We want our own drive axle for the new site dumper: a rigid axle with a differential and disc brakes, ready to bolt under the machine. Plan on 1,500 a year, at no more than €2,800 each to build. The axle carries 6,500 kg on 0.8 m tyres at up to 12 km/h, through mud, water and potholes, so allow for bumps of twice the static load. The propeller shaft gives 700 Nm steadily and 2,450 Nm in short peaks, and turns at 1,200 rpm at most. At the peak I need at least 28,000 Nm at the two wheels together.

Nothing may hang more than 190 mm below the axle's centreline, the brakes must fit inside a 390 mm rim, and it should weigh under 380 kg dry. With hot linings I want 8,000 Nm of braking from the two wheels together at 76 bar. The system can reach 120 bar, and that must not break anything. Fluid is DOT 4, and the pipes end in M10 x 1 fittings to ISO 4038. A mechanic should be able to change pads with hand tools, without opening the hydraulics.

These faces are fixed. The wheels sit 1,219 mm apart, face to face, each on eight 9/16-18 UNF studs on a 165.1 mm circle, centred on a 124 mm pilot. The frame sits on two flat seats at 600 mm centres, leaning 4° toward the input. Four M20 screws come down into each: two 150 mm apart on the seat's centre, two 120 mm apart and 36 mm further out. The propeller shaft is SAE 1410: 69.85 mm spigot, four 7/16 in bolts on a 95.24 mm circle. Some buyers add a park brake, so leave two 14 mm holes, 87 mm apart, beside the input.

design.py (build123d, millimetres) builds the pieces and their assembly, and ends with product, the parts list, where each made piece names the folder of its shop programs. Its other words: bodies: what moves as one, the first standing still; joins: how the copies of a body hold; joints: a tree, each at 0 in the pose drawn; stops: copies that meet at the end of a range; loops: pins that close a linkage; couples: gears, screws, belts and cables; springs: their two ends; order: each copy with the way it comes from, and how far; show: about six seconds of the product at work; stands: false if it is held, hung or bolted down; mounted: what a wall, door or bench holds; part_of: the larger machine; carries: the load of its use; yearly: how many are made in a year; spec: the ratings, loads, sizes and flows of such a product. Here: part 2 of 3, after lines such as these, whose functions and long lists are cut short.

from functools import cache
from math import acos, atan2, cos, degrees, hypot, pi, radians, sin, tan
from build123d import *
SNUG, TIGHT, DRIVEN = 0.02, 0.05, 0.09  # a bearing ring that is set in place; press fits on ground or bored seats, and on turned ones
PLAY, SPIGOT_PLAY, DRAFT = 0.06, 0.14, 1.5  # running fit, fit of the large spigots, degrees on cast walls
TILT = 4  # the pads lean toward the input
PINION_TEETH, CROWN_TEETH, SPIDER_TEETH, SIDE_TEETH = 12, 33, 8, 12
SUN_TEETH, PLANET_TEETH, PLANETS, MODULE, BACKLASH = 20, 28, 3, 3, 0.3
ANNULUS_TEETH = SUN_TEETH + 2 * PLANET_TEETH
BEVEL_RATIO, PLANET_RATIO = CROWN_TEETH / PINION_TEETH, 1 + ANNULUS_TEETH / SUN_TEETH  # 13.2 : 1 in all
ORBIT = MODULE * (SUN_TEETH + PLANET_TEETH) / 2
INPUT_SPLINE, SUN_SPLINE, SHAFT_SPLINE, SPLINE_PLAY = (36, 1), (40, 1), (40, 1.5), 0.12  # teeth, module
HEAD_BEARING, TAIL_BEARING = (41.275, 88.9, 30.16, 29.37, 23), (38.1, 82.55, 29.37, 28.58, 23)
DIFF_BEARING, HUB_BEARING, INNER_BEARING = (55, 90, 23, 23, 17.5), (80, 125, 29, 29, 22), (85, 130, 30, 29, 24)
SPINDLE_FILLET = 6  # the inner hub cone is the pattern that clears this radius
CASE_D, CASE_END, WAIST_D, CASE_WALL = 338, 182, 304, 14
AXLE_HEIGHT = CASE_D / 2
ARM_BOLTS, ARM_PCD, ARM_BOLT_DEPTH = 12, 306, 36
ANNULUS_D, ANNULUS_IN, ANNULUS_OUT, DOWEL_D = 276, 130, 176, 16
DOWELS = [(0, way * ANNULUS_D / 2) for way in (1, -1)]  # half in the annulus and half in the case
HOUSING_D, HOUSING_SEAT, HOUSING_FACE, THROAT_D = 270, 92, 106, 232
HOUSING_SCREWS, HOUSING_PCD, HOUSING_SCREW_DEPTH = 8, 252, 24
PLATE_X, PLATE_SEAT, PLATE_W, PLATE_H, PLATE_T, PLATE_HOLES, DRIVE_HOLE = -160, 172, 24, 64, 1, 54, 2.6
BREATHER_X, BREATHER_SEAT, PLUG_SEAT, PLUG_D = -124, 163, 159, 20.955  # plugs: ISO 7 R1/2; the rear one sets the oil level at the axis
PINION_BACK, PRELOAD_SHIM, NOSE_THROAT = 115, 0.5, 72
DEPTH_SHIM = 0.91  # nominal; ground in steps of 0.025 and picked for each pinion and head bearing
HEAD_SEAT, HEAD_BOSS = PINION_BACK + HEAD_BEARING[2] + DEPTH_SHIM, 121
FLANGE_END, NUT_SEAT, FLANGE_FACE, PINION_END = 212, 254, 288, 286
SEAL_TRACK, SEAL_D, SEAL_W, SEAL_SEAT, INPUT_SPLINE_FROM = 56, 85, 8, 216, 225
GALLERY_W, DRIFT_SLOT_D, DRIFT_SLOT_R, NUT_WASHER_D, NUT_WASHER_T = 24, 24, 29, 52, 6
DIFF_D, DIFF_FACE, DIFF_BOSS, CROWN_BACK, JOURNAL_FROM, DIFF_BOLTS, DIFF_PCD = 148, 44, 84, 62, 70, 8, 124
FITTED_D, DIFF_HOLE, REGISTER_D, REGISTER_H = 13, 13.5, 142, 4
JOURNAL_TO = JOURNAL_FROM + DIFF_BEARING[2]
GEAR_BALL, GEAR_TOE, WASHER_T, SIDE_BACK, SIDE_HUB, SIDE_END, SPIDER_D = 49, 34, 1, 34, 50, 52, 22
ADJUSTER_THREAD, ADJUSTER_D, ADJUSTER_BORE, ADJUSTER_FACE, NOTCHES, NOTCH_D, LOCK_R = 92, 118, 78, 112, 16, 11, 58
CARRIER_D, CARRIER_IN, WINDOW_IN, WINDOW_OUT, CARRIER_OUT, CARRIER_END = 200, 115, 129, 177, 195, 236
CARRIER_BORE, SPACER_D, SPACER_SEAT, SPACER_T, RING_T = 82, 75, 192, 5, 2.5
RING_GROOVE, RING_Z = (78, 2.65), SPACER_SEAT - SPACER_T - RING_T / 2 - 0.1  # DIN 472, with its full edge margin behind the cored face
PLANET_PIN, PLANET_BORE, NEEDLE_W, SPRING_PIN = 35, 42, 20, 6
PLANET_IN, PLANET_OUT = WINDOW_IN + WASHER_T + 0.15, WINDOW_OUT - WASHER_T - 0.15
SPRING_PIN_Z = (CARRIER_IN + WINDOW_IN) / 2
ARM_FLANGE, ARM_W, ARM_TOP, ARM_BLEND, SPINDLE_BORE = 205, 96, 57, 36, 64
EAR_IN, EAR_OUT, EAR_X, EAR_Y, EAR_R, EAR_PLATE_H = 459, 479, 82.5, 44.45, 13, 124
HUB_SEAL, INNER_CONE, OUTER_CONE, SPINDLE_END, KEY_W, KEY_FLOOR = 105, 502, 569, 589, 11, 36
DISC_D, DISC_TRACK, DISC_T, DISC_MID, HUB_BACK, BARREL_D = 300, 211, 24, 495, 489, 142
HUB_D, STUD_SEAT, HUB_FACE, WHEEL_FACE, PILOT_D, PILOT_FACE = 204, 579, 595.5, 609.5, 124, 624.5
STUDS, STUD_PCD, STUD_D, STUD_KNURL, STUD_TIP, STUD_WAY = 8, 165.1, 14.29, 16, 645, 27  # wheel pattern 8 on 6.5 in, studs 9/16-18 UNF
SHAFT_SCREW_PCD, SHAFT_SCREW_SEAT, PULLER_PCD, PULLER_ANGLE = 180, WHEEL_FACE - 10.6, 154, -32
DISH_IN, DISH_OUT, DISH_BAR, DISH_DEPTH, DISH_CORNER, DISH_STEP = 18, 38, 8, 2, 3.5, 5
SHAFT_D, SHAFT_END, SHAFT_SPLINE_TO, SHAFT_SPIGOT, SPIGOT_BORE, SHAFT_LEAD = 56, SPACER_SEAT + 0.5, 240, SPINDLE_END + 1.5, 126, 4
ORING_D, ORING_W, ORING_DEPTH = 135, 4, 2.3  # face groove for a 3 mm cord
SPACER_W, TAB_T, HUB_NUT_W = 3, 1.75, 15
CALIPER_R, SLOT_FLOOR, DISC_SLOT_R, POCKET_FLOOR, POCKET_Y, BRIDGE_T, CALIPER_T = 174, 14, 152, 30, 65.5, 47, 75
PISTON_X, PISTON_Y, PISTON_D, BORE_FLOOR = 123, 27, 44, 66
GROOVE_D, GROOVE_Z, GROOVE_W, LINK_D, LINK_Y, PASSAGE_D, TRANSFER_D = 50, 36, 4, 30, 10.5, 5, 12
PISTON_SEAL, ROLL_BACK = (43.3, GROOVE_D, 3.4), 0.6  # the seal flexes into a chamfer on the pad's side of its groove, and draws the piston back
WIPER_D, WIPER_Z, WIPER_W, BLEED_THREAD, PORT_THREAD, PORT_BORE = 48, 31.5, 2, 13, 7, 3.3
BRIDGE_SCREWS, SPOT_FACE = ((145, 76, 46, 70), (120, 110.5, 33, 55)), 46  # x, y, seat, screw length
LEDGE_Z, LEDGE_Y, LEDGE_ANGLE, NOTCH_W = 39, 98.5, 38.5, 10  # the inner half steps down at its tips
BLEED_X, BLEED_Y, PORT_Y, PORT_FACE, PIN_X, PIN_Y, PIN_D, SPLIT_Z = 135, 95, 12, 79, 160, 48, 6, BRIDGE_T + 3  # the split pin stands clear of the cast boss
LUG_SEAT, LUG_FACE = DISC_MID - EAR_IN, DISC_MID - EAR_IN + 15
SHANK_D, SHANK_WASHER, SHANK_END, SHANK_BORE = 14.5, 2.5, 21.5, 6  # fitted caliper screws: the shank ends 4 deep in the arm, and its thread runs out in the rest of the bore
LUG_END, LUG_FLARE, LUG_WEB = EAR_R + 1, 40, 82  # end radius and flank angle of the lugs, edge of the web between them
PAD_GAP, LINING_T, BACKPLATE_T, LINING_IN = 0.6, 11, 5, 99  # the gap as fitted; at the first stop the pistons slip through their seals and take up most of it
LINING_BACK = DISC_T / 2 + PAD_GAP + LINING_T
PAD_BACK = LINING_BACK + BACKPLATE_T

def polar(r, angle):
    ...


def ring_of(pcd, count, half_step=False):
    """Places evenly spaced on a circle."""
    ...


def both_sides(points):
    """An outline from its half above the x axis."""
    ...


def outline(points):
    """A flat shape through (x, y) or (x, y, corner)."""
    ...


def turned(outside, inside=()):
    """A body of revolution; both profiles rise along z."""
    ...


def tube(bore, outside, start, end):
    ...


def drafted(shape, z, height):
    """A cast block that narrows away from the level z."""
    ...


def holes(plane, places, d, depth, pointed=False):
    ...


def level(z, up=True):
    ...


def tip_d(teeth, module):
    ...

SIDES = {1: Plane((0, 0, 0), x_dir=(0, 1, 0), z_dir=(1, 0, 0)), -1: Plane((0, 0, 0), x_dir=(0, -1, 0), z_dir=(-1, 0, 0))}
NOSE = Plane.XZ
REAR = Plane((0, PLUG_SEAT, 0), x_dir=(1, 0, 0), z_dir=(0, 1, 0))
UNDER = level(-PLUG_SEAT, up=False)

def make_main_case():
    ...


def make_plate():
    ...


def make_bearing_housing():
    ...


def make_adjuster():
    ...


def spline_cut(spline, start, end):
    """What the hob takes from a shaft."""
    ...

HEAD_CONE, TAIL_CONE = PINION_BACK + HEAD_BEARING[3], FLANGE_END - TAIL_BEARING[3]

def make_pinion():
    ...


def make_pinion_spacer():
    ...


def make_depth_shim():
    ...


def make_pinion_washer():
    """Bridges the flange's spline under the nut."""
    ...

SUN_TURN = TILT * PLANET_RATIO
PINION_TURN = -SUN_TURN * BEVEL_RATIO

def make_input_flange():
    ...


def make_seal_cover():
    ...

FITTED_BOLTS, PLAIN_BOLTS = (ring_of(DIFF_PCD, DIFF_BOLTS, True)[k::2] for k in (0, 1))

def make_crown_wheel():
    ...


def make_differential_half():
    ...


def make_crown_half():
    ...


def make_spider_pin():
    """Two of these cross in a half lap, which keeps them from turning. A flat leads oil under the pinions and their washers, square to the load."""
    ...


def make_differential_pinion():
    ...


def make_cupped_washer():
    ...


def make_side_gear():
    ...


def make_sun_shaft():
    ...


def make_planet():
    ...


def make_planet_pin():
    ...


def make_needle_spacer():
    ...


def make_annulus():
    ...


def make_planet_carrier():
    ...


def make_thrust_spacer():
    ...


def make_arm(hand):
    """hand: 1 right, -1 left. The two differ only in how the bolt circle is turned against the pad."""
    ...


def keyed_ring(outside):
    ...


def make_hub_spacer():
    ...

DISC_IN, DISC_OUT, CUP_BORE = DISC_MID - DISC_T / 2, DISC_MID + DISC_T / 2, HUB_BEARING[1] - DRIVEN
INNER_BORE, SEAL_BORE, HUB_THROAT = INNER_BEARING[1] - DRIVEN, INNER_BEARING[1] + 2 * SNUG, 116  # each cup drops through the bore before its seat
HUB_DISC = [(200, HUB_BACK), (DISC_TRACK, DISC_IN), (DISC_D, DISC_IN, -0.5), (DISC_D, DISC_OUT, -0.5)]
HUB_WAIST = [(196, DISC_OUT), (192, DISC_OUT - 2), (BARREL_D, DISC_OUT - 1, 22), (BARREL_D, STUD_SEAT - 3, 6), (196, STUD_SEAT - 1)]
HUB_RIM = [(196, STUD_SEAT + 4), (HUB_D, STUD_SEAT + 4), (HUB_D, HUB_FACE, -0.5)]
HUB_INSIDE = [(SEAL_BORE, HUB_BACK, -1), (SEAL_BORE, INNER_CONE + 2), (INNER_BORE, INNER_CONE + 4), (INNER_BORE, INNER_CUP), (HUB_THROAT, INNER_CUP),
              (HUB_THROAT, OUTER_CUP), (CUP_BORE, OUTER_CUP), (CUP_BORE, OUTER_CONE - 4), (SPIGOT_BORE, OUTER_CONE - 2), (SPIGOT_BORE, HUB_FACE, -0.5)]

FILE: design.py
def make_hub():
    with BuildPart() as hub:
        add(turned(HUB_DISC + HUB_WAIST + HUB_RIM, HUB_INSIDE))
        add(turned(tube(ORING_D, ORING_D + 2 * ORING_W, HUB_FACE - ORING_DEPTH, HUB_FACE)), mode=Mode.SUBTRACT)
        holes(level(STUD_SEAT), ring_of(STUD_PCD, STUDS), STUD_WAY, STUD_SEAT - DISC_IN)
        holes(level(HUB_FACE), ring_of(STUD_PCD, STUDS), STUD_KNURL, HUB_FACE - STUD_SEAT)
        holes(level(HUB_FACE), ring_of(SHAFT_SCREW_PCD, STUDS, True), 10, HUB_FACE - STUD_SEAT + 4)
    return hub.part


SHAFT_STEM = [(tip_d(*SHAFT_SPLINE), SHAFT_END, -SHAFT_LEAD), (tip_d(*SHAFT_SPLINE), SHAFT_SPLINE_TO), (SHAFT_D, SHAFT_SPLINE_TO + 12, 10), (SHAFT_D, SHAFT_SPIGOT, 10),
              (SPIGOT_BORE - PLAY, SHAFT_SPIGOT, -0.5), (SPIGOT_BORE - PLAY, HUB_FACE), (HUB_D, HUB_FACE, -0.5)]
SHAFT_HEAD = [(HUB_D, WHEEL_FACE, -2.5), (PILOT_D, WHEEL_FACE, 1), (PILOT_D, PILOT_FACE, -1.5)]


def dish(inset):
    """A ring-shaped hollow in the end of the pilot, parted by a bar."""
    with BuildSketch() as hollow:
        Circle(DISH_OUT - inset)
        Circle(DISH_IN + inset, mode=Mode.SUBTRACT)
        Rectangle(PILOT_D, DISH_BAR + inset, mode=Mode.SUBTRACT)
        fillet(hollow.vertices(), DISH_CORNER)
    return hollow.sketch


def make_axle_shaft():
    with BuildPart() as shaft:
        add(turned([(0, SHAFT_END), *SHAFT_STEM, *SHAFT_HEAD, (0, PILOT_FACE)]))
        add(spline_cut(SHAFT_SPLINE, SHAFT_END, SHAFT_SPLINE_TO + 14), mode=Mode.SUBTRACT)
        add(turned([(0, SHAFT_END), (7, SHAFT_END), (0, SHAFT_END + 6)]), mode=Mode.SUBTRACT)
        face, through = level(WHEEL_FACE), WHEEL_FACE - HUB_FACE
        holes(face, ring_of(STUD_PCD, STUDS), 15, through)
        holes(face, ring_of(SHAFT_SCREW_PCD, STUDS, True), 11, through)
        holes(face, ring_of(SHAFT_SCREW_PCD, STUDS, True), 17, WHEEL_FACE - SHAFT_SCREW_SEAT)
        holes(face, [polar(PULLER_PCD / 2, PULLER_ANGLE + a) for a in (0, 180)], 8, through)
        for k in range(2):
            extrude(Pos(0, 0, PILOT_FACE) * dish(k * DISH_STEP), amount=-(k + 1) * DISH_DEPTH, mode=Mode.SUBTRACT)
    return shaft.part


# Calipers
CALIPER_PARTING, EAR_CLEAR = POCKET_FLOOR - 2.5, EAR_R + 2
LUG_RELIEF = both_sides([(EAR_X + 6.5, EAR_Y - 20, 10), (EAR_X + EAR_CLEAR, EAR_Y - 10, 12), (EAR_X + EAR_CLEAR, 76, 12), (58, 76)])  # room for the arm's flange
PISTON_HOUSING = [(151, 0), (151, 5, 3), (147, 11, 3), (153, 19, 6), (153, 39, 6), (145, 47, 5), (145, 55, 5), (135, 71, 5), (113, 71, 5), (102, 52, 10), (93, 42, 12), (93, 16, 12), (96, 0)]


def mirrored(*points):
    return [(x, way * y, *rest) for x, y, *rest in points for way in (1, -1)]


def passages():
    """Stepped drillings from the joint face to the back of each bore, as (mouth, diameter, depth)"""
    for start, end in zip(mirrored((BLEED_X, BLEED_Y, 0)), mirrored((PISTON_X + 5, PISTON_Y + 19, BORE_FLOOR - 4))):
        mouth = Plane(start, z_dir=Vector(start) - Vector(end))
        yield from ((mouth.offset(4), PASSAGE_D + 0.5, 40), (mouth.offset(-36), PASSAGE_D, 43))


def caliper_outline():
    with BuildSketch() as shape:
        add(outline(both_sides([(156, 0), (156, POCKET_Y - 2), (190, POCKET_Y - 2), (190, 140), (109, 140), (107, 100, 30), (97, 72, 30), (91, 46, 30), (91, 0)])))
        Circle(CALIPER_R, mode=Mode.INTERSECT)
        Rectangle(2 * CALIPER_R, 256, mode=Mode.INTERSECT)
        fillet(shape.vertices().filter_by(lambda v: abs(v.Y) > 120), 5)
        with Locations(*mirrored((102, 78))):
            Circle(6)
    return shape.sketch


def lug_web():
    """Both mounting lugs flare into the body, and a web joins them."""
    apex = EAR_X - LUG_END / sin(radians(LUG_FLARE))
    flank = lambda x, way: (x, EAR_Y + way * (x - apex) * tan(radians(LUG_FLARE)))
    return outline(both_sides([(LUG_WEB, 0), (*flank(LUG_WEB, -1), 15), (apex, EAR_Y, LUG_END), (*flank(100, 1), 4), (PISTON_X, POCKET_Y), (PISTON_X, 0)]))


@cache
def caliper_casting(inner):
    with BuildPart() as half:
        for amount in (BRIDGE_T - CALIPER_PARTING, -CALIPER_PARTING - 2.5):
            add(drafted(caliper_outline(), CALIPER_PARTING, amount))
        with BuildSketch(Plane.XY.offset(CALIPER_PARTING)), Locations(*mirrored((PIN_X - 6, PIN_Y))):
            SlotCenterToCenter(12, 15)
        extrude(amount=BRIDGE_T - CALIPER_PARTING, taper=DRAFT)
        add(drafted(outline(both_sides(PISTON_HOUSING)), BRIDGE_T, CALIPER_T - BRIDGE_T))
        chamfer(half.faces().sort_by(Axis.Z)[-1].edges(), 1.5)
        for way in (1, -1):  # gussets from the pistons to the bridges
            base = [(113.5, way * 66, BRIDGE_T), (137, way * 66, BRIDGE_T), (122, way * 95, BRIDGE_T), (114, way * 95, BRIDGE_T)]
            add(ConvexPolyhedron([*base, (116, way * 69, CALIPER_T - 3), (133, way * 69, CALIPER_T - 3), (118, way * 94, BRIDGE_T + 3)], mode=Mode.PRIVATE))
        if inner:
            add(drafted(lug_web(), CALIPER_PARTING, LUG_FACE + 2 - CALIPER_PARTING))
            with BuildSketch(Plane.XY.offset(CALIPER_T)), Locations((PISTON_X, 0)):
                SlotCenterToCenter(2 * PORT_Y, 24, rotation=90)
            extrude(amount=PORT_FACE + 2 - CALIPER_T, taper=10)
            with BuildSketch(Plane.XY.offset(LEDGE_Z)):
                add(outline([(100, LEDGE_Y), (LEDGE_Y / tan(radians(LEDGE_ANGLE)), LEDGE_Y, 8), polar(CALIPER_R + 9, LEDGE_ANGLE), (100, 150)]))
                mirror(about=Plane.XZ)
            extrude(amount=BRIDGE_T - LEDGE_Z + 1, taper=-DRAFT, mode=Mode.SUBTRACT)
        with BuildSketch(Plane.XY.offset(CALIPER_T - 8)), Locations((152, 0)):
            SlotCenterToCenter(14, 12)
        extrude(amount=9, taper=-5, mode=Mode.SUBTRACT)
    return half.part


def caliper_half(inner):
    with BuildPart() as half:
        add(caliper_casting(inner))
        split(bisect_by=Plane.XY)
        Cylinder(DISC_SLOT_R, 2 * SLOT_FLOOR, mode=Mode.SUBTRACT)
        Box(2 * CALIPER_R, 2 * POCKET_Y, 2 * POCKET_FLOOR, mode=Mode.SUBTRACT)
        joint = Plane.XY.rotated((180, 0, 0))
        holes(joint, mirrored((PISTON_X, PISTON_Y)), PISTON_D, BORE_FLOOR)
        holes(joint.offset(-GROOVE_Z), mirrored((PISTON_X, PISTON_Y)), GROOVE_D, GROOVE_W)
        with Locations(*mirrored((PISTON_X, PISTON_Y))):
            add(turned([(0, GROOVE_Z - ROLL_BACK), (PISTON_D, GROOVE_Z - ROLL_BACK), (PISTON_D + 2 * ROLL_BACK, GROOVE_Z), (0, GROOVE_Z)]), mode=Mode.SUBTRACT)
        holes(joint.offset(-WIPER_Z), mirrored((PISTON_X, PISTON_Y)), WIPER_D, WIPER_W)
        holes(level(BORE_FLOOR), mirrored((PISTON_X, LINK_Y)), LINK_D, GROOVE_W)  # links the two bores
        for mouth, d, depth in passages():
            holes(mouth, [(0, 0)], d, depth, pointed=True)
        holes(joint, mirrored((PIN_X, PIN_Y)), PIN_D + 0.2, BRIDGE_T + 1)
        holes(joint, mirrored(*[p[:2] for p in BRIDGE_SCREWS]), 11 if inner else 10, BRIDGE_T + 1)
    return half.part


def make_outer_caliper_half():
    return caliper_half(False)


def make_inner_caliper_half():
    with BuildPart() as half:
        add(caliper_half(True))
        extrude(outline(LUG_RELIEF), amount=LUG_SEAT, dir=(0, 0, 1), mode=Mode.SUBTRACT)
        for x, y, seat, d in [*[(x, y, seat, 18) for x, y, seat, _ in BRIDGE_SCREWS], (BLEED_X, BLEED_Y, SPOT_FACE, 14), (EAR_X, EAR_Y, LUG_FACE, 25)]:
            holes(level(CALIPER_T), mirrored((x, y)), d, CALIPER_T - seat)
        for x, y, seat, _ in mirrored(BRIDGE_SCREWS[1]):  # the seats at the tips open through the rim
            with Locations(Plane((x, y, seat), x_dir=(x, y, 0))):
                Box(20, NOTCH_W, LEDGE_Z - seat, align=(Align.MIN, Align.CENTER, Align.MIN), mode=Mode.SUBTRACT)
        holes(level(LUG_FACE), mirrored((EAR_X, EAR_Y)), SHANK_D, LUG_FACE)
        holes(level(SPOT_FACE), mirrored((BLEED_X, BLEED_Y)), PASSAGE_D, SPOT_FACE)
        holes(level(1.2), mirrored((BLEED_X, BLEED_Y)), TRANSFER_D, 1.2)  # for the O-rings across the joint
        split(bisect_by=Plane.XY.offset(PORT_FACE), keep=Keep.BOTTOM)
        holes(level(PORT_FACE), [(PISTON_X, PORT_Y)], PORT_BORE, PORT_FACE - BORE_FLOOR)
        for z, places, depth in ((SPOT_FACE, mirrored((BLEED_X, BLEED_Y)), BLEED_THREAD), (PORT_FACE, [(PISTON_X, PORT_Y)], PORT_THREAD)):  # ISO 4038 brake pipe port, M10 x 1
            holes(level(z), places, 10, depth)
            holes(level(z), places, 9, depth + 2, pointed=True)
    return half.part

# The closed end has a blended 15 degree lead into the seals
PISTON_OUTSIDE = [(PISTON_D - PLAY, PAD_BACK, -0.5), (PISTON_D - PLAY, 53, 4), (PISTON_D - 2.2, 57, 0.8), (PISTON_D - 10, 58), (PISTON_D - 10, BORE_FLOOR - 5, -1),
                  (12, BORE_FLOOR - 5), (10, BORE_FLOOR), (0, BORE_FLOOR)]
PISTON_INSIDE = [(32, PAD_BACK), (32, BORE_FLOOR - 14), (0, BORE_FLOOR - 14)]


def make_piston():
    return turned(PISTON_OUTSIDE, PISTON_INSIDE)


PAD_PIN = [(0, -SPLIT_Z - 4), (PIN_D - 1, -SPLIT_Z - 4), (PIN_D, -SPLIT_Z - 3), (PIN_D, BRIDGE_T), (9, BRIDGE_T), (9, BRIDGE_T + 5, 1), (0, BRIDGE_T + 5)]

def make_pad_pin():
    with BuildPart() as pin:
        add(turned(PAD_PIN))
        with Locations((0, 0, -SPLIT_Z)):
            Cylinder(1, PIN_D + 2, rotation=(90, 0, 0), mode=Mode.SUBTRACT)
    return pin.part


SPRING_D, SPRING_WIRE = 10, 1.2


def make_pad_spring():
    return turned(tube(SPRING_D - 2 * SPRING_WIRE, SPRING_D, 0, 2 * LINING_BACK))


# Bought parts
def hexagon(across, start, end, chamfers=True):
    with BuildPart() as head:
        with BuildSketch(Plane.XY.offset(start)):
            RegularPolygon(across / 2, 6, major_radius=False)
        extrude(amount=end - start)
        if chamfers:
            add(turned([(0, start), (across * 1.16, start), (across * 1.16, end - across * 0.065), (across * 0.94, end), (0, end)]), mode=Mode.INTERSECT)
    return head.part


def make_cap_screw(d, length):
    head, key = {6: (10, 5), 10: (16, 8), 14: (21, 12)}[d]
    with BuildPart() as screw:
        add(turned([(0, -length), (d, -length, -0.6), (d, 0), (head, 0), (head, d, -d / 10), (0, d)]))
        add(hexagon(key, 0.45 * d, d, False), mode=Mode.SUBTRACT)
    return screw.part


def make_bolt(d, length):
    with BuildPart() as bolt:
        add(turned([(0, -length), (d, -length, -0.6), (d, 0), (0, 0)]))
        add(hexagon(1.5 * d, 0, 0.625 * d))
    return bolt.part


def make_fitted_bolt():
    with BuildPart() as bolt:
        add(make_bolt(12, 125))
        add(turned([(0, -102), (12, -102), (FITTED_D, -100), (FITTED_D, 0), (0, 0)]))
    return bolt.part


def make_caliper_screw():
    """Its ground shank sits closely in both lug and arm."""
    with BuildPart() as screw:
        add(make_cap_screw(14, 40))
        add(turned([(0, -SHANK_END - 0.5), (14, -SHANK_END - 0.5), (SHANK_D - SNUG, -SHANK_END), (SHANK_D - SNUG, 0), (0, 0)]))
    return screw.part


def make_lock_nut(d, hex_height, height):
    with BuildPart() as nut:
        add(hexagon(1.5 * d, 0, hex_height))
        add(turned([(0, hex_height), (1.4 * d, hex_height), (1.4 * d, height, 0.1 * d), (0, height)]))
        holes(level(height), [(0, 0)], d, height)
    return nut.part


def make_ring(bore, outside, width):
    return turned(tube(bore, outside, 0, width))


def raceway(bearing):
    """Diameter of the cup's track at z from the back of the cone."""
    bore, outside, width, _, cup = bearing
    return lambda z: outside - 5 - (z - width + cup) * 0.45


def make_cone(bearing, corner=-1):
    bore, _, width, cone, cup = bearing
    track, rib = raceway(bearing), width - cup
    return turned([(bore, 0, corner), (track(rib) - 12, 0), (track(rib) - 0.08, rib), (track(cone - 1) - 0.08, cone - 1), (bore + 12, cone - 1), (bore + 12, cone), (bore, cone)])


def make_cup(bearing):
    _, outside, width, _, cup = bearing
    track, rib = raceway(bearing), width - cup
    return turned([(track(rib), rib), (outside, rib), (outside, width, -1), (track(width), width)])


def make_seal(bore, outside, width):
    """A radial lip seal as sold: its lip is smaller than the shaft, and its rubber rim larger than the bore."""
    bore, outside = bore - 1.6, outside + 0.3
    return turned([(bore, 0), (bore + 3, 0), (bore + 6, width - 2), (outside - 4, width - 2), (outside - 4, 0), (outside, 0), (outside, width), (bore + 2, width), (bore, 2)])


def make_cassette_seal():
    """The steel sleeve, which stays on the spindle, and the steel case, which turns with the hub; the lips lie between them."""
    bore, outside, track, flange = HUB_SEAL - DRIVEN, SEAL_BORE + DRIVEN, HUB_SEAL + 5, HUB_SEAL + 18  # sold 0.25 tight, drawn as fitted
    sleeve = turned([(bore, 0), (flange, 0), (flange, 2), (track, 2), (track, 12), (bore, 12)])
    return sleeve, turned([(track + 0.1, 2.05), (flange + 0.1, 2.05), (flange + 0.1, 0), (outside, 0), (outside, 12), (track + 0.1, 12)])


def make_o_ring(bore, cord):
    with BuildPart() as ring:
        Torus((bore + cord) / 2, cord / 2)
    return ring.part


def make_snap_ring():
    with BuildPart() as ring:
        with BuildSketch():
            Circle(RING_GROOVE[0] / 2)
            with Locations((1.5, 0)):
                Circle(RING_GROOVE[0] / 2 - 5, mode=Mode.SUBTRACT)
            with Locations((35, 0)):
                Rectangle(10, 16, mode=Mode.SUBTRACT)
            with Locations(*mirrored((32.5, 11.5))):
                Circle(3.5)
                Circle(1.5, mode=Mode.SUBTRACT)
        extrude(amount=RING_T / 2, both=True)
    return ring.part


def make_hub_nut():
    with BuildPart() as nut:
        add(turned([(80, 0), (95, 0), (105, 3), (105, HUB_NUT_W), (80, HUB_NUT_W)]))
        with PolarLocations(52.5, 4):
            Box(7, 8, 2 * HUB_NUT_W, mode=Mode.SUBTRACT)
    return nut.part


def make_tab_washer():
    with BuildPart() as washer:
        with BuildSketch():
            add(keyed_ring(95))
            with Locations(*PolarLocations(51, 17).locations[1:]):
                Rectangle(10, 7.5)
            with Locations((48, 0)):
                Rectangle(5, 7.5)
        extrude(amount=TAB_T)
        with Locations((50.5, 0, 4)):
            Box(TAB_T, 7.5, 8)
    return washer.part


def make_wheel_stud():
    return turned([(0, STUD_SEAT - 6), (24, STUD_SEAT - 6, 2), (24, STUD_SEAT), (STUD_KNURL + 0.08, STUD_SEAT), (STUD_KNURL + 0.08, HUB_FACE - 3), (STUD_D, HUB_FACE - 1),
                   (STUD_D, STUD_TIP, -1.5), (0, STUD_TIP)])


def make_plug():
    """Seals on the 1:16 taper of its thread, which is drawn straight"""
    with BuildPart() as plug:
        add(turned([(0, -10), (PLUG_D, -10, -1), (PLUG_D, 0), (0, 0)]))
        add(hexagon(10, -5, 0, False), mode=Mode.SUBTRACT)
    return plug.part


def make_breather():
    with BuildPart() as breather:
        add(turned([(4, -9), (10, -9), (10, 0), (13, 0), (13, 9), (15, 9), (15, 12), (12, 13), (11, 17, 1), (0, 17), (0, 12), (4, 12)]))
        add(hexagon(14, 0, 6))
        holes(level(6), [(0, 0)], 4, 7)
    return breather.part


def make_drive_screw():
    """Its ridges are 2.9 across and bite into the hole; they are drawn as a tight shank"""
    return turned([(0, -6.35), (DRIVE_HOLE + DRIVEN, -6.35, -0.4), (DRIVE_HOLE + DRIVEN, 0), (5, 0), (5, 2, 1.6), (0, 2)])


def make_bleed_screw():
    with BuildPart() as screw:
        add(turned([(0, -16.9), (2.6, -16.9), (7, -15.6), (7, -11.5), (10, -11.5), (10, 4), (6, 4), (6, 12), (8, 12.5), (8, 14.5), (6, 17), (3, 17), (3, 0), (0, 0)]))
        add(hexagon(11, 3, 9))
        holes(level(17), [(0, 0)], 3, 17)
    return screw.part


def make_port_plug():
    with BuildPart() as plug:
        add(turned([(0, -6), (10, -6), (10, 0), (16, 0), (16, 3, 1), (0, 3)]))
        with BuildSketch(Plane.XY.offset(0.5)):
            add(outline([(5, 0), (38, -2, 3), (36, -18, 3), (2, -4)]))
            add(outline([(22, -4.5), (34, -5.5), (33, -12)]), mode=Mode.SUBTRACT)
        extrude(amount=1.5)
    return plug.part


def make_brake_pad():
    plate = outline(both_sides([(163, 0), (163, 11, 2), (156, 12, 2), (156, 34, 6), (168, 42, 6), (168, 56, 6), (152, POCKET_Y - 0.4, 4), (108, POCKET_Y - 0.4, 4), (LINING_IN, 52, 8), (LINING_IN, 0)]))
    with BuildPart() as pad:
        with BuildSketch(Plane.XY.offset(LINING_BACK)):
            add(plate)
            with Locations(*mirrored((PIN_X, PIN_Y))):
                SlotOverall(8, PIN_D + 0.4, rotation=90, mode=Mode.SUBTRACT)
        extrude(amount=BACKPLATE_T)
        with BuildSketch(Plane.XY.offset(LINING_BACK)):
            add(plate)
            Circle(DISC_D / 2 - 0.5, mode=Mode.INTERSECT)
            Circle(DISC_TRACK / 2 + 0.5, mode=Mode.SUBTRACT)  # the lining stays on the disc's track
            Rectangle(DISC_D, 2 * POCKET_Y - 8, mode=Mode.INTERSECT)
        extrude(amount=-LINING_T)
    return pad.part


def make_split_pin():
    with BuildPart() as pin:
        with BuildSketch():
            add(outline(both_sides([(-4.5, 0), (-4.5, 0.65), (3.5, 0.65), (7, 3), (7.4, 2.5), (3.8, 0)])))
            with Locations((-6, 0)):
                Circle(2)
                Circle(1, mode=Mode.SUBTRACT)
        extrude(amount=0.65, both=True)
    return pin.part


# Places
AXLE, FLIP, HANDS = Pos(0, 0, AXLE_HEIGHT), Rot(180, 0, 0), (-1, 1)
INPUT = AXLE * NOSE.location


def up(z):
    return Pos(0, 0, z)


def side(hand, turn=0):
    return AXLE * Rot(turn, 0, 0) * SIDES[hand].location


def around(frames, z, pcd, count, half_step=False):
    return [frame * Pos(x, y, z) for frame in frames for x, y in ring_of(pcd, count, half_step)]


ENDS, WHEELS, SUNS = ([side(hand, turn) for hand in HANDS] for turn in (0, TILT, SUN_TURN))
DIFF = SUNS[1]
SPIDERS = [DIFF * Rot(0, 0, 90 * k) * Rot(0, 90, 0) for k in range(4)]
PINS = [wheel * Rot(0, 0, k * 360 / PLANETS) * Pos(ORBIT, 0, 0) for wheel in WHEELS for k in range(PLANETS)]
PLANET_TURNS = [(180 - (hand * TILT + k * 360 / PLANETS) * ANNULUS_TEETH) / PLANET_TEETH for hand in HANDS for k in range(PLANETS)]
CALIPERS = [wheel * Rot(0, 0, a) * up(DISC_MID) for wheel in WHEELS for a in (0, 180)]
INNER_HALVES = [caliper * FLIP for caliper in CALIPERS]
HALVES = [half for pair in zip(CALIPERS, INNER_HALVES) for half in pair]
PLATE = AXLE * NOSE.location * Pos(PLATE_X, 0, PLATE_SEAT)


def on_each(frames, *points):
    return [frame * Pos(*p) for frame in frames for p in mirrored(*points)]


if __name__ == "__main__":
    housing, adjuster, spider_pin = make_bearing_housing(), make_adjuster(), make_spider_pin()
    spider, cup_washer, side_gear, sun = make_differential_pinion(), make_cupped_washer(), make_side_gear(), make_sun_shaft()
    planet, planet_pin, needle_spacer, annulus = make_planet(), make_planet_pin(), make_needle_spacer(), make_annulus()
    carrier, thrust_spacer, hub_spacer, hub, shaft = make_planet_carrier(), make_thrust_spacer(), make_hub_spacer(), make_hub(), make_axle_shaft()
    outer_half, inner_half, piston, pad = make_outer_caliper_half(), make_inner_caliper_half(), make_piston(), make_brake_pad()
    pad_pin, pad_spring, split_pin, bleed_screw, port_plug = make_pad_pin(), make_pad_spring(), make_split_pin(), make_bleed_screw(), make_port_plug()
    diff_bolt, diff_nut, arm_bolt, tab_washer = make_bolt(12, 130), make_lock_nut(12, 10.8, 14.9), make_bolt(16, 55), make_tab_washer()
    seal_sleeve, seal_case = make_cassette_seal()
    assembly = Compound(children=[
        AXLE * make_main_case(),  # Main case-1
        PLATE * make_plate(),  # Identification plate-1
        *[place * make_drive_screw() for place in on_each([PLATE], (0, PLATE_HOLES / 2, PLATE_T))],  # Drive screw
        *[AXLE * plane.location * make_plug() for plane in (REAR, UNDER)],  # Oil plug
        AXLE * Pos(BREATHER_X, 0, BREATHER_SEAT) * make_ring(10.2, 16, 1.5),  # Breather washer-1
        AXLE * Pos(BREATHER_X, 0, BREATHER_SEAT + 1.5) * make_breather(),  # Breather-1
        *[end * housing for end in ENDS],  # Bearing housing
        *[place * make_cap_screw(10, 35) for place in around(ENDS, HOUSING_FACE, HOUSING_PCD, HOUSING_SCREWS, True)],  # Housing screw
        *[end * adjuster for end in ENDS],  # Adjuster
        *[end * Pos(LOCK_R, 0, HOUSING_FACE) * make_cap_screw(6, 12) for end in ENDS],  # Lock screw
        INPUT * Rot(0, 0, PINION_TURN) * make_pinion(),  # Bevel pinion-1
        INPUT * up(HEAD_SEAT - DEPTH_SHIM) * make_depth_shim(),  # Depth shim-1
        INPUT * up(PINION_BACK) * make_cone(HEAD_BEARING),  # Head cone-1
        INPUT * up(PINION_BACK) * make_cup(HEAD_BEARING),  # Head cup-1
        INPUT * make_pinion_spacer(),  # Pinion spacer-1
        INPUT * up(TAIL_CONE - PRELOAD_SHIM) * make_ring(38.3, 48, PRELOAD_SHIM),  # Preload shim-1
        INPUT * up(FLANGE_END) * FLIP * make_cone(TAIL_BEARING),  # Tail cone-1
        INPUT * up(FLANGE_END) * FLIP * make_cup(TAIL_BEARING),  # Tail cup-1
        *[INPUT * up(SEAL_SEAT + k * SEAL_W) * make_seal(SEAL_TRACK, SEAL_D, SEAL_W) for k in range(2)],  # Input seal
        INPUT * make_input_flange(),  # Input flange-1
        INPUT * make_seal_cover(),  # Seal cover-1
        INPUT * make_pinion_washer(),  # Pinion washer-1
        INPUT * up(NUT_SEAT + NUT_WASHER_T) * make_lock_nut(24, 15, 24),  # Pinion nut-1
        DIFF * make_crown_wheel(),  # Crown wheel-1
        SUNS[0] * make_differential_half(),  # Differential half-1
        DIFF * make_crown_half(),  # Crown half-1
        *[DIFF * place * spider_pin for place in (Rot(0, 90, 0), Rot(0, 0, 90) * Rot(0, -90, 0))],  # Spider pin
        *[frame * Rot(0, 0, 180 / SPIDER_TEETH) * spider for frame in SPIDERS],  # Differential pinion
        *[frame * cup_washer for frame in SPIDERS],  # Cupped washer
        *[frame * side_gear for frame in SUNS],  # Side gear
        *[frame * up(SIDE_BACK + 0.05) * make_ring(SIDE_HUB + 0.1, 70, WASHER_T) for frame in SUNS],  # Side washer
        *[DIFF * Pos(x, y, CROWN_BACK) * diff_bolt for x, y in PLAIN_BOLTS],  # Crown bolt
        *[DIFF * Pos(x, y, CROWN_BACK) * make_fitted_bolt() for x, y in FITTED_BOLTS],  # Fitted bolt
        *[place * FLIP * diff_nut for place in around([DIFF], -DIFF_FACE, DIFF_PCD, DIFF_BOLTS, True)],  # Crown nut
        *[frame * up(JOURNAL_FROM) * make_cone(DIFF_BEARING) for frame in SUNS],  # Differential cone
        *[end * up(JOURNAL_FROM) * make_cup(DIFF_BEARING) for end in ENDS],  # Differential cup
        *[end * annulus for end in ENDS],  # Annulus
        *[end * Pos(x, y, ANNULUS_IN) * turned([(0, 0), (DOWEL_D, 0, -1.6), (DOWEL_D, 45, -1.6), (0, 45)]) for end in ENDS for x, y in DOWELS],  # Dowel
        *[frame * sun for frame in SUNS],  # Sun shaft
        *[wheel * carrier for wheel in WHEELS],  # Planet carrier
        *[wheel * thrust_spacer for wheel in WHEELS],  # Thrust spacer
        *[wheel * up(RING_Z) * make_snap_ring() for wheel in WHEELS],  # Snap ring
        *[pin * planet_pin for pin in PINS],  # Planet pin
        *[pin * Pos(CARRIER_D / 2 - ORBIT - 1, 0, SPRING_PIN_Z) * Rot(0, -90, 0) * make_ring(3.6, SPRING_PIN, 55) for pin in PINS],  # Spring pin
        *[pin * Rot(0, 0, turn) * planet for pin, turn in zip(PINS, PLANET_TURNS)],  # Planet
        *[pin * up(z) * make_ring(PLANET_PIN + 0.02, PLANET_BORE - 0.02, NEEDLE_W) for pin in PINS for z in (PLANET_IN, PLANET_OUT - NEEDLE_W)],  # Needle bearing
        *[pin * needle_spacer for pin in PINS],  # Needle spacer
        *[pin * up(z) * make_ring(PLANET_PIN + 0.1, 52, WASHER_T) for pin in PINS for z in (WINDOW_IN + 0.05, WINDOW_OUT - WASHER_T - 0.05)],  # Planet washer
        WHEELS[0] * make_arm(-1),  # Left arm-1
        WHEELS[1] * make_arm(1),  # Right arm-1
        *[place * arm_bolt for place in around(ENDS, ARM_FLANGE, ARM_PCD, ARM_BOLTS, True)],  # Arm bolt
        *[wheel * hub for wheel in WHEELS],  # Hub
        *[place * make_wheel_stud() for place in around(WHEELS, 0, STUD_PCD, STUDS)],  # Wheel stud
        *[wheel * up(HUB_BACK) * seal_sleeve for wheel in WHEELS],  # Hub seal sleeve
        *[wheel * up(HUB_BACK) * seal_case for wheel in WHEELS],  # Hub seal
        *[wheel * up(INNER_CONE) * make_cone(INNER_BEARING, SPINDLE_FILLET + 0.5) for wheel in WHEELS],  # Inner hub cone
        *[wheel * up(INNER_CONE) * make_cup(INNER_BEARING) for wheel in WHEELS],  # Inner hub cup
        *[wheel * up(OUTER_CONE) * FLIP * make_cone(HUB_BEARING) for wheel in WHEELS],  # Hub cone
        *[wheel * up(OUTER_CONE) * FLIP * make_cup(HUB_BEARING) for wheel in WHEELS],  # Hub cup
        *[wheel * up(OUTER_CONE) * hub_spacer for wheel in WHEELS],  # Hub spacer
        *[wheel * up(OUTER_CONE + SPACER_W) * tab_washer for wheel in WHEELS],  # Tab washer
        *[wheel * up(OUTER_CONE + SPACER_W + TAB_T) * make_hub_nut() for wheel in WHEELS],  # Hub nut
        *[wheel * up(HUB_FACE - ORING_DEPTH / 2) * make_o_ring(ORING_D, 3) for wheel in WHEELS],  # Shaft O-ring
        *[wheel * shaft for wheel in WHEELS],  # Axle shaft
        *[place * make_cap_screw(10, 20) for place in around(WHEELS, SHAFT_SCREW_SEAT, SHAFT_SCREW_PCD, STUDS, True)],  # Shaft screw
        *[frame * outer_half for frame in CALIPERS],  # Outer caliper half
        *[frame * inner_half for frame in INNER_HALVES],  # Inner caliper half
        *[place * make_cap_screw(10, BRIDGE_SCREWS[0][3]) for place in on_each(INNER_HALVES, BRIDGE_SCREWS[0][:3])],  # Long bridge screw
        *[place * make_cap_screw(10, BRIDGE_SCREWS[1][3]) for place in on_each(INNER_HALVES, BRIDGE_SCREWS[1][:3])],  # Short bridge screw
        *[place * make_o_ring(TRANSFER_D - 3, 1.5) for place in on_each(INNER_HALVES, (BLEED_X, BLEED_Y, 0.6))],  # Bridge O-ring

        *[place * bleed_screw for place in on_each(INNER_HALVES, (BLEED_X, BLEED_Y, SPOT_FACE))],  # Bleed screw
        *[frame * Pos(PISTON_X, PORT_Y, PORT_FACE) * port_plug for frame in INNER_HALVES],  # Port plug
        *[place * make_ring(15, 24, SHANK_WASHER) for place in on_each(INNER_HALVES, (EAR_X, EAR_Y, LUG_FACE))],  # Caliper washer
        *[place * make_caliper_screw() for place in on_each(INNER_HALVES, (EAR_X, EAR_Y, LUG_FACE + SHANK_WASHER))],  # Caliper screw
        *[place * make_ring(*PISTON_SEAL) for place in on_each(HALVES, (PISTON_X, PISTON_Y, GROOVE_Z + (GROOVE_W - PISTON_SEAL[2]) / 2))],  # Piston seal

        *[place * make_ring(PISTON_D - 0.6, WIPER_D, WIPER_W - 0.6) for place in on_each(HALVES, (PISTON_X, PISTON_Y, WIPER_Z + 0.3))],  # Wiper ring
        *[place * piston for place in on_each(HALVES, (PISTON_X, PISTON_Y, 0))],  # Piston
        *[frame * pad for frame in HALVES],  # Brake pad
        *[place * pad_pin for place in on_each(INNER_HALVES, (PIN_X, PIN_Y, 0))],  # Pad pin
        *[place * pad_spring for place in on_each(INNER_HALVES, (PIN_X, PIN_Y, -LINING_BACK))],  # Pad spring
        *[place * Rot(0, 0, -90) * split_pin for place in on_each(INNER_HALVES, (PIN_X, PIN_Y, -SPLIT_Z))],  # Split pin
    ])


def made(folder, material, finish):
    return {"folder": folder, "material": material, "finish": finish}


def bought(name, finish="steel", material="steel", **more):
    return {"bought": name, "finish": finish, "material": material, **more}


def thread(male, d, pitch, start, end):
    return {"threads": [{"male": male, "d": d, "pitch": pitch, "from": [0, 0, start], "to": [0, 0, end]}]}


IRON, CAST_STEEL, GEAR_STEEL, ALLOY, C45, PAINT = "ductile iron", "cast steel", "case-hardening steel 16MnCr5", "alloy steel 42CrMo4", "steel C45", "light grey paint"
GRADES = {IRON: "ductile iron EN-GJS-700-2", CAST_STEEL: "cast steel G42CrMo4, quenched and tempered", GEAR_STEEL: "case-hardening steel 18CrNiMo7-6"}
pieces = {
    "Main case": made("main_case", IRON, PAINT),
    "Identification plate": made("plate", "aluminium 5052-H32", "aluminium"),
    "Bearing housing": made("bearing_housing", IRON, "cast iron") | thread(False, ADJUSTER_THREAD, 1.5, JOURNAL_TO, HOUSING_FACE),
    "Adjuster": made("adjuster", C45, "steel") | thread(True, ADJUSTER_THREAD, 1.5, JOURNAL_TO, HOUSING_FACE - 3),
    "Bevel pinion": made("bevel_pinion", GEAR_STEEL, "steel"),
    "Depth shim": made("depth_shim", "steel DC01", "steel"),
    "Pinion spacer": made("pinion_spacer", C45, "steel"),
    "Input flange": made("input_flange", C45, "steel"),
    "Seal cover": made("seal_cover", "steel DC01", "zinc steel"),
    "Pinion washer": made("pinion_washer", ALLOY, "steel"),
    "Crown wheel": made("crown_wheel", GEAR_STEEL, "steel"),
    "Differential half": made("differential_half", IRON, "cast iron"),
    "Crown half": made("crown_half", IRON, "cast iron"),
    "Spider pin": made("spider_pin", GEAR_STEEL, "steel"),
    "Differential pinion": made("differential_pinion", GEAR_STEEL, "steel"),
    "Cupped washer": made("cupped_washer", "phosphor bronze", "bronze"),
    "Side gear": made("side_gear", GEAR_STEEL, "steel"),
    "Annulus": made("annulus", ALLOY, "steel"),
    "Sun shaft": made("sun_shaft", GEAR_STEEL, "steel"),
    "Planet carrier": made("planet_carrier", IRON, "cast iron"),
    "Thrust spacer": made("thrust_spacer", C45, "steel"),
    "Planet pin": made("planet_pin", GEAR_STEEL, "steel"),
    "Planet": made("planet", GEAR_STEEL, "steel"),
    "Needle spacer": made("needle_spacer", C45, "steel"),
    "Left arm": made("left_arm", CAST_STEEL, PAINT),
    "Right arm": made("right_arm", CAST_STEEL, PAINT),
    "Hub": made("hub", IRON, "steel"),
    "Hub spacer": made("hub_spacer", C45, "steel"),
    "Axle shaft": made("axle_shaft", ALLOY, PAINT),
    "Outer caliper half": made("outer_caliper_half", IRON, "zinc steel"),
    "Inner caliper half": made("inner_caliper_half", CAST_STEEL, "zinc steel"),
    "Piston": made("piston", "free-cutting steel 11SMnPb30", "chrome"),
    "Pad pin": made("pad_pin", "cold-heading steel C10C", "zinc steel"),
    "Pad spring": made("pad_spring", "stainless steel 304", "stainless steel"),
    "Housing screw": {"bought": "ISO4762 M10x35 12.9"},
    "Lock screw": {"bought": "ISO4762 M6x12"},
    "Shaft screw": {"bought": "ISO4762 M10x20 12.9"},
    "Long bridge screw": {"bought": "ISO4762 M10x70 12.9"},
    "Short bridge screw": {"bought": "ISO4762 M10x55 12.9"},
    "Caliper screw": bought("socket-head fitted screw M14x40 12.9 with a ground 14.5 shank") | thread(True, 14, 2, -SHANK_END - 2, -40),
    "Crown bolt": bought("hexagon bolt ISO 4014 M12x130 10.9") | thread(True, 12, 1.75, -94, -130),
    "Fitted bolt": bought("hexagon fitted bolt DIN 609 M12x125 10.9") | thread(True, 12, 1.75, -102, -125),
    "Crown nut": bought("full-height nylon-insert nut ISO 7040 M12 class 10", "zinc steel") | thread(False, 12, 1.75, 0, 14.9),
    "Arm bolt": {"bought": "ISO4017 M16x55 10.9"},
    "Dowel": {"bought": "ISO2338 16x45"},
    "Shaft O-ring": bought("ORING 135x3", "black rubber", "rubber FKM"),
    "Bridge O-ring": bought("ORING 9x1.5", "black rubber", "rubber EPDM"),
    "Piston seal": bought("square-section brake piston seal for a 44 piston", "black rubber", "rubber EPDM"),
    "Wiper ring": bought("brake piston wiper ring for a 44 piston", "black rubber", "rubber EPDM"),
    "Input seal": bought("shaft seal 56 x 85 x 8", "black rubber", "rubber FKM"),
    **{name: bought("steel-cased cassette hub seal 105 x 130 x 12 with FKM lips") for name in ("Hub seal", "Hub seal sleeve")},
    "Drive screw": bought("spiral-knurled hammer drive screw type U No. 4 x 1/4"),
    "Oil plug": bought("socket pipe plug DIN 906 R1/2") | thread(True, PLUG_D, 1.814, 0, -10),
    "Breather": bought("axle breather M10x1", "brass", "brass") | thread(True, 10, 1, 0, -9),
    "Breather washer": bought("sealing washer DIN 7603 10 x 16", "copper", "copper"),
    "Preload shim": bought("shim ring 38.3 x 48 x 0.5"),
    "Pinion nut": bought("nylon-insert nut DIN 985 M24x2") | thread(False, 24, 2, 0, 24),
    "Side washer": bought("hardened thrust washer AS 5070"),
    "Planet washer": bought("hardened thrust washer AS 3552"),
    "Needle bearing": bought("needle roller cage K 35 x 42 x 20"),
    "Spring pin": bought("spring pin ISO 8752 6 x 55", material="spring steel"),
    "Snap ring": bought("internal circlip DIN 472 75 x 2.5", material="spring steel", flexible=True),
    "Hub nut": bought("slotted lock nut KM16 M80x2") | thread(False, 80, 2, 0, HUB_NUT_W),
    "Tab washer": bought("tab washer MB16"),
    "Wheel stud": bought("knurled wheel stud 9/16-18 UNF", "zinc steel", hosted=True) | thread(True, STUD_D, 1.411, WHEEL_FACE, STUD_TIP),  # hosted: it takes the machine's wheel nut
    "Caliper washer": bought("hardened washer ISO 7092 14"),
    "Bleed screw": bought("brake bleed screw M10x1") | thread(True, 10, 1, 3, -11.5),
    "Port plug": bought("brake port plug M10x1 with pull tab", "black plastic", "PP") | thread(True, 10, 1, 0, -6),  # for shipping; the machine's brake pipe takes its place
    "Brake pad": bought("ceramic brake pad of friction 0.5 on a steel backplate", "dark grey paint", grams=420),
    "Split pin": bought("split pin ISO 1234 2 x 12", "zinc steel"),
}
for place, number in {"Head": "HM803146/10", "Tail": "HM801346/10", "Differential": "32011 X", "Inner hub": "JM716648/10", "Hub": "32016 X"}.items():
    pieces |= {f"{place} {ring}": bought(f"taper roller bearing {number}", material="bearing steel 100Cr6") for ring in ("cone", "cup")}


def copies(*names, of=0, each=1):
    """Copies of the named pieces in one of several like units: so many in each."""
    return [f"{name}-{of * each + k + 1}" for name in names for k in range(each)]


def point(frame, *at):
    return [round(v, 3) for v in (frame * Pos(*at)).position]


def heading(frame, *along):
    return [round(v, 5) for v in (frame * Pos(*along)).position - frame.position]


def hinge(name, on, frame, z, **more):
    return {"name": name, "type": "hinge", "on": on, "moves": name, "at": point(frame, 0, 0, z), "axis": heading(frame, 0, 0, 1), **more}


def put(names, frame, travel, along=(0, 0, 1)):
    return {"put": names, "from": heading(frame, *along), "travel": travel}


def group(name, first, *steps):
    return {"group": name, "steps": [{"put": first}, *steps]}


BACK, OUTWARD = (0, 0, -1), (1, 0, 0)
bodies = {"case": ["Main case-1"],
          "input": copies("Bevel pinion", "Head cone", "Pinion spacer", "Preload shim", "Tail cone", "Input flange", "Seal cover", "Pinion washer", "Pinion nut"),
          "differential": [*copies("Crown wheel", "Differential half", "Crown half"), *copies("Spider pin", "Side washer", "Differential cone", each=2),
                           *copies("Cupped washer", each=4), *copies("Crown bolt", "Fitted bolt", each=DIFF_BOLTS // 2), *copies("Crown nut", each=DIFF_BOLTS)]}
joints = [hinge("input", "case", INPUT, HEAD_SEAT), hinge("differential", "case", DIFF, 0)]
couples = [{"follows": "differential", "drive": "input", "ratio": -1 / BEVEL_RATIO, "between": ["Crown wheel-1", "Bevel pinion-1"]}]
# Anaerobic sealant closes the arm joints, the input spline and the plugs, and locks every screw that has no lock nut; it is no piece here
joins = [["Head cone-1", "Bevel pinion-1"], ["Tail cone-1", "Bevel pinion-1"], ["Seal cover-1", "Input flange-1"],
         *[[name, "Main case-1"] for name in copies("Head cup", "Tail cup") + copies("Input seal", "Drive screw", each=2)]]
stops, springs, loops = [], [], []
order = [
    {"put": ["Main case-1"]},
    {"put": ["Depth shim-1"], "path": [[0, HEAD_SEAT, 0], [CASE_END + 50, 0, 0]]},
    group("pinion", ["Bevel pinion-1"], put(copies("Head cone", "Head cup"), INPUT, 175)),
    {"put": ["@pinion"], "path": [[0, 182, 0], [CASE_END + 50, 0, 0]]},
    *[put(names, INPUT, 150) for names in (["Pinion spacer-1"], ["Preload shim-1"], copies("Tail cone", "Tail cup"), ["Input seal-1"], ["Input seal-2"])],
    group("flange", ["Input flange-1"], put(["Seal cover-1"], INPUT, 40, BACK)),
    *[put([name], INPUT, 80) for name in ("@flange", "Pinion washer-1", "Pinion nut-1")],
    group("spider", ["Spider pin-1"], put(["Spider pin-2"], DIFF, 20, BACK),
          *[put(copies(name, of=k), frame, 50) for k, frame in enumerate(SPIDERS) for name in ("Differential pinion", "Cupped washer")]),
    group("differential", ["Differential half-1"],
          *[put([name], DIFF, 100) for name in ("Side washer-1", "Side gear-1", "@spider", "Side gear-2", "Side washer-2", "Crown half-1", "Crown wheel-1")],
          put(copies("Fitted bolt", "Crown bolt", each=DIFF_BOLTS // 2), DIFF, 135), put(copies("Crown nut", each=DIFF_BOLTS), DIFF, 25, BACK),
          *[put(copies("Differential cone", "Differential cup", of=i), end, 30) for i, end in enumerate(ENDS)]),
    put(["@differential"], DIFF, 290)]

for k, frame in enumerate(SPIDERS):
    bodies[f"spider {k + 1}"] = copies("Differential pinion", of=k)
    joints.append(hinge(f"spider {k + 1}", "differential", frame, 40))
    if k:
        couples.append({"follows": f"spider {k + 1}", "drive": "right side gear", "ratio": -SIDE_TEETH / SPIDER_TEETH, "between": [f"Differential pinion-{k + 1}", "Side gear-2"]})
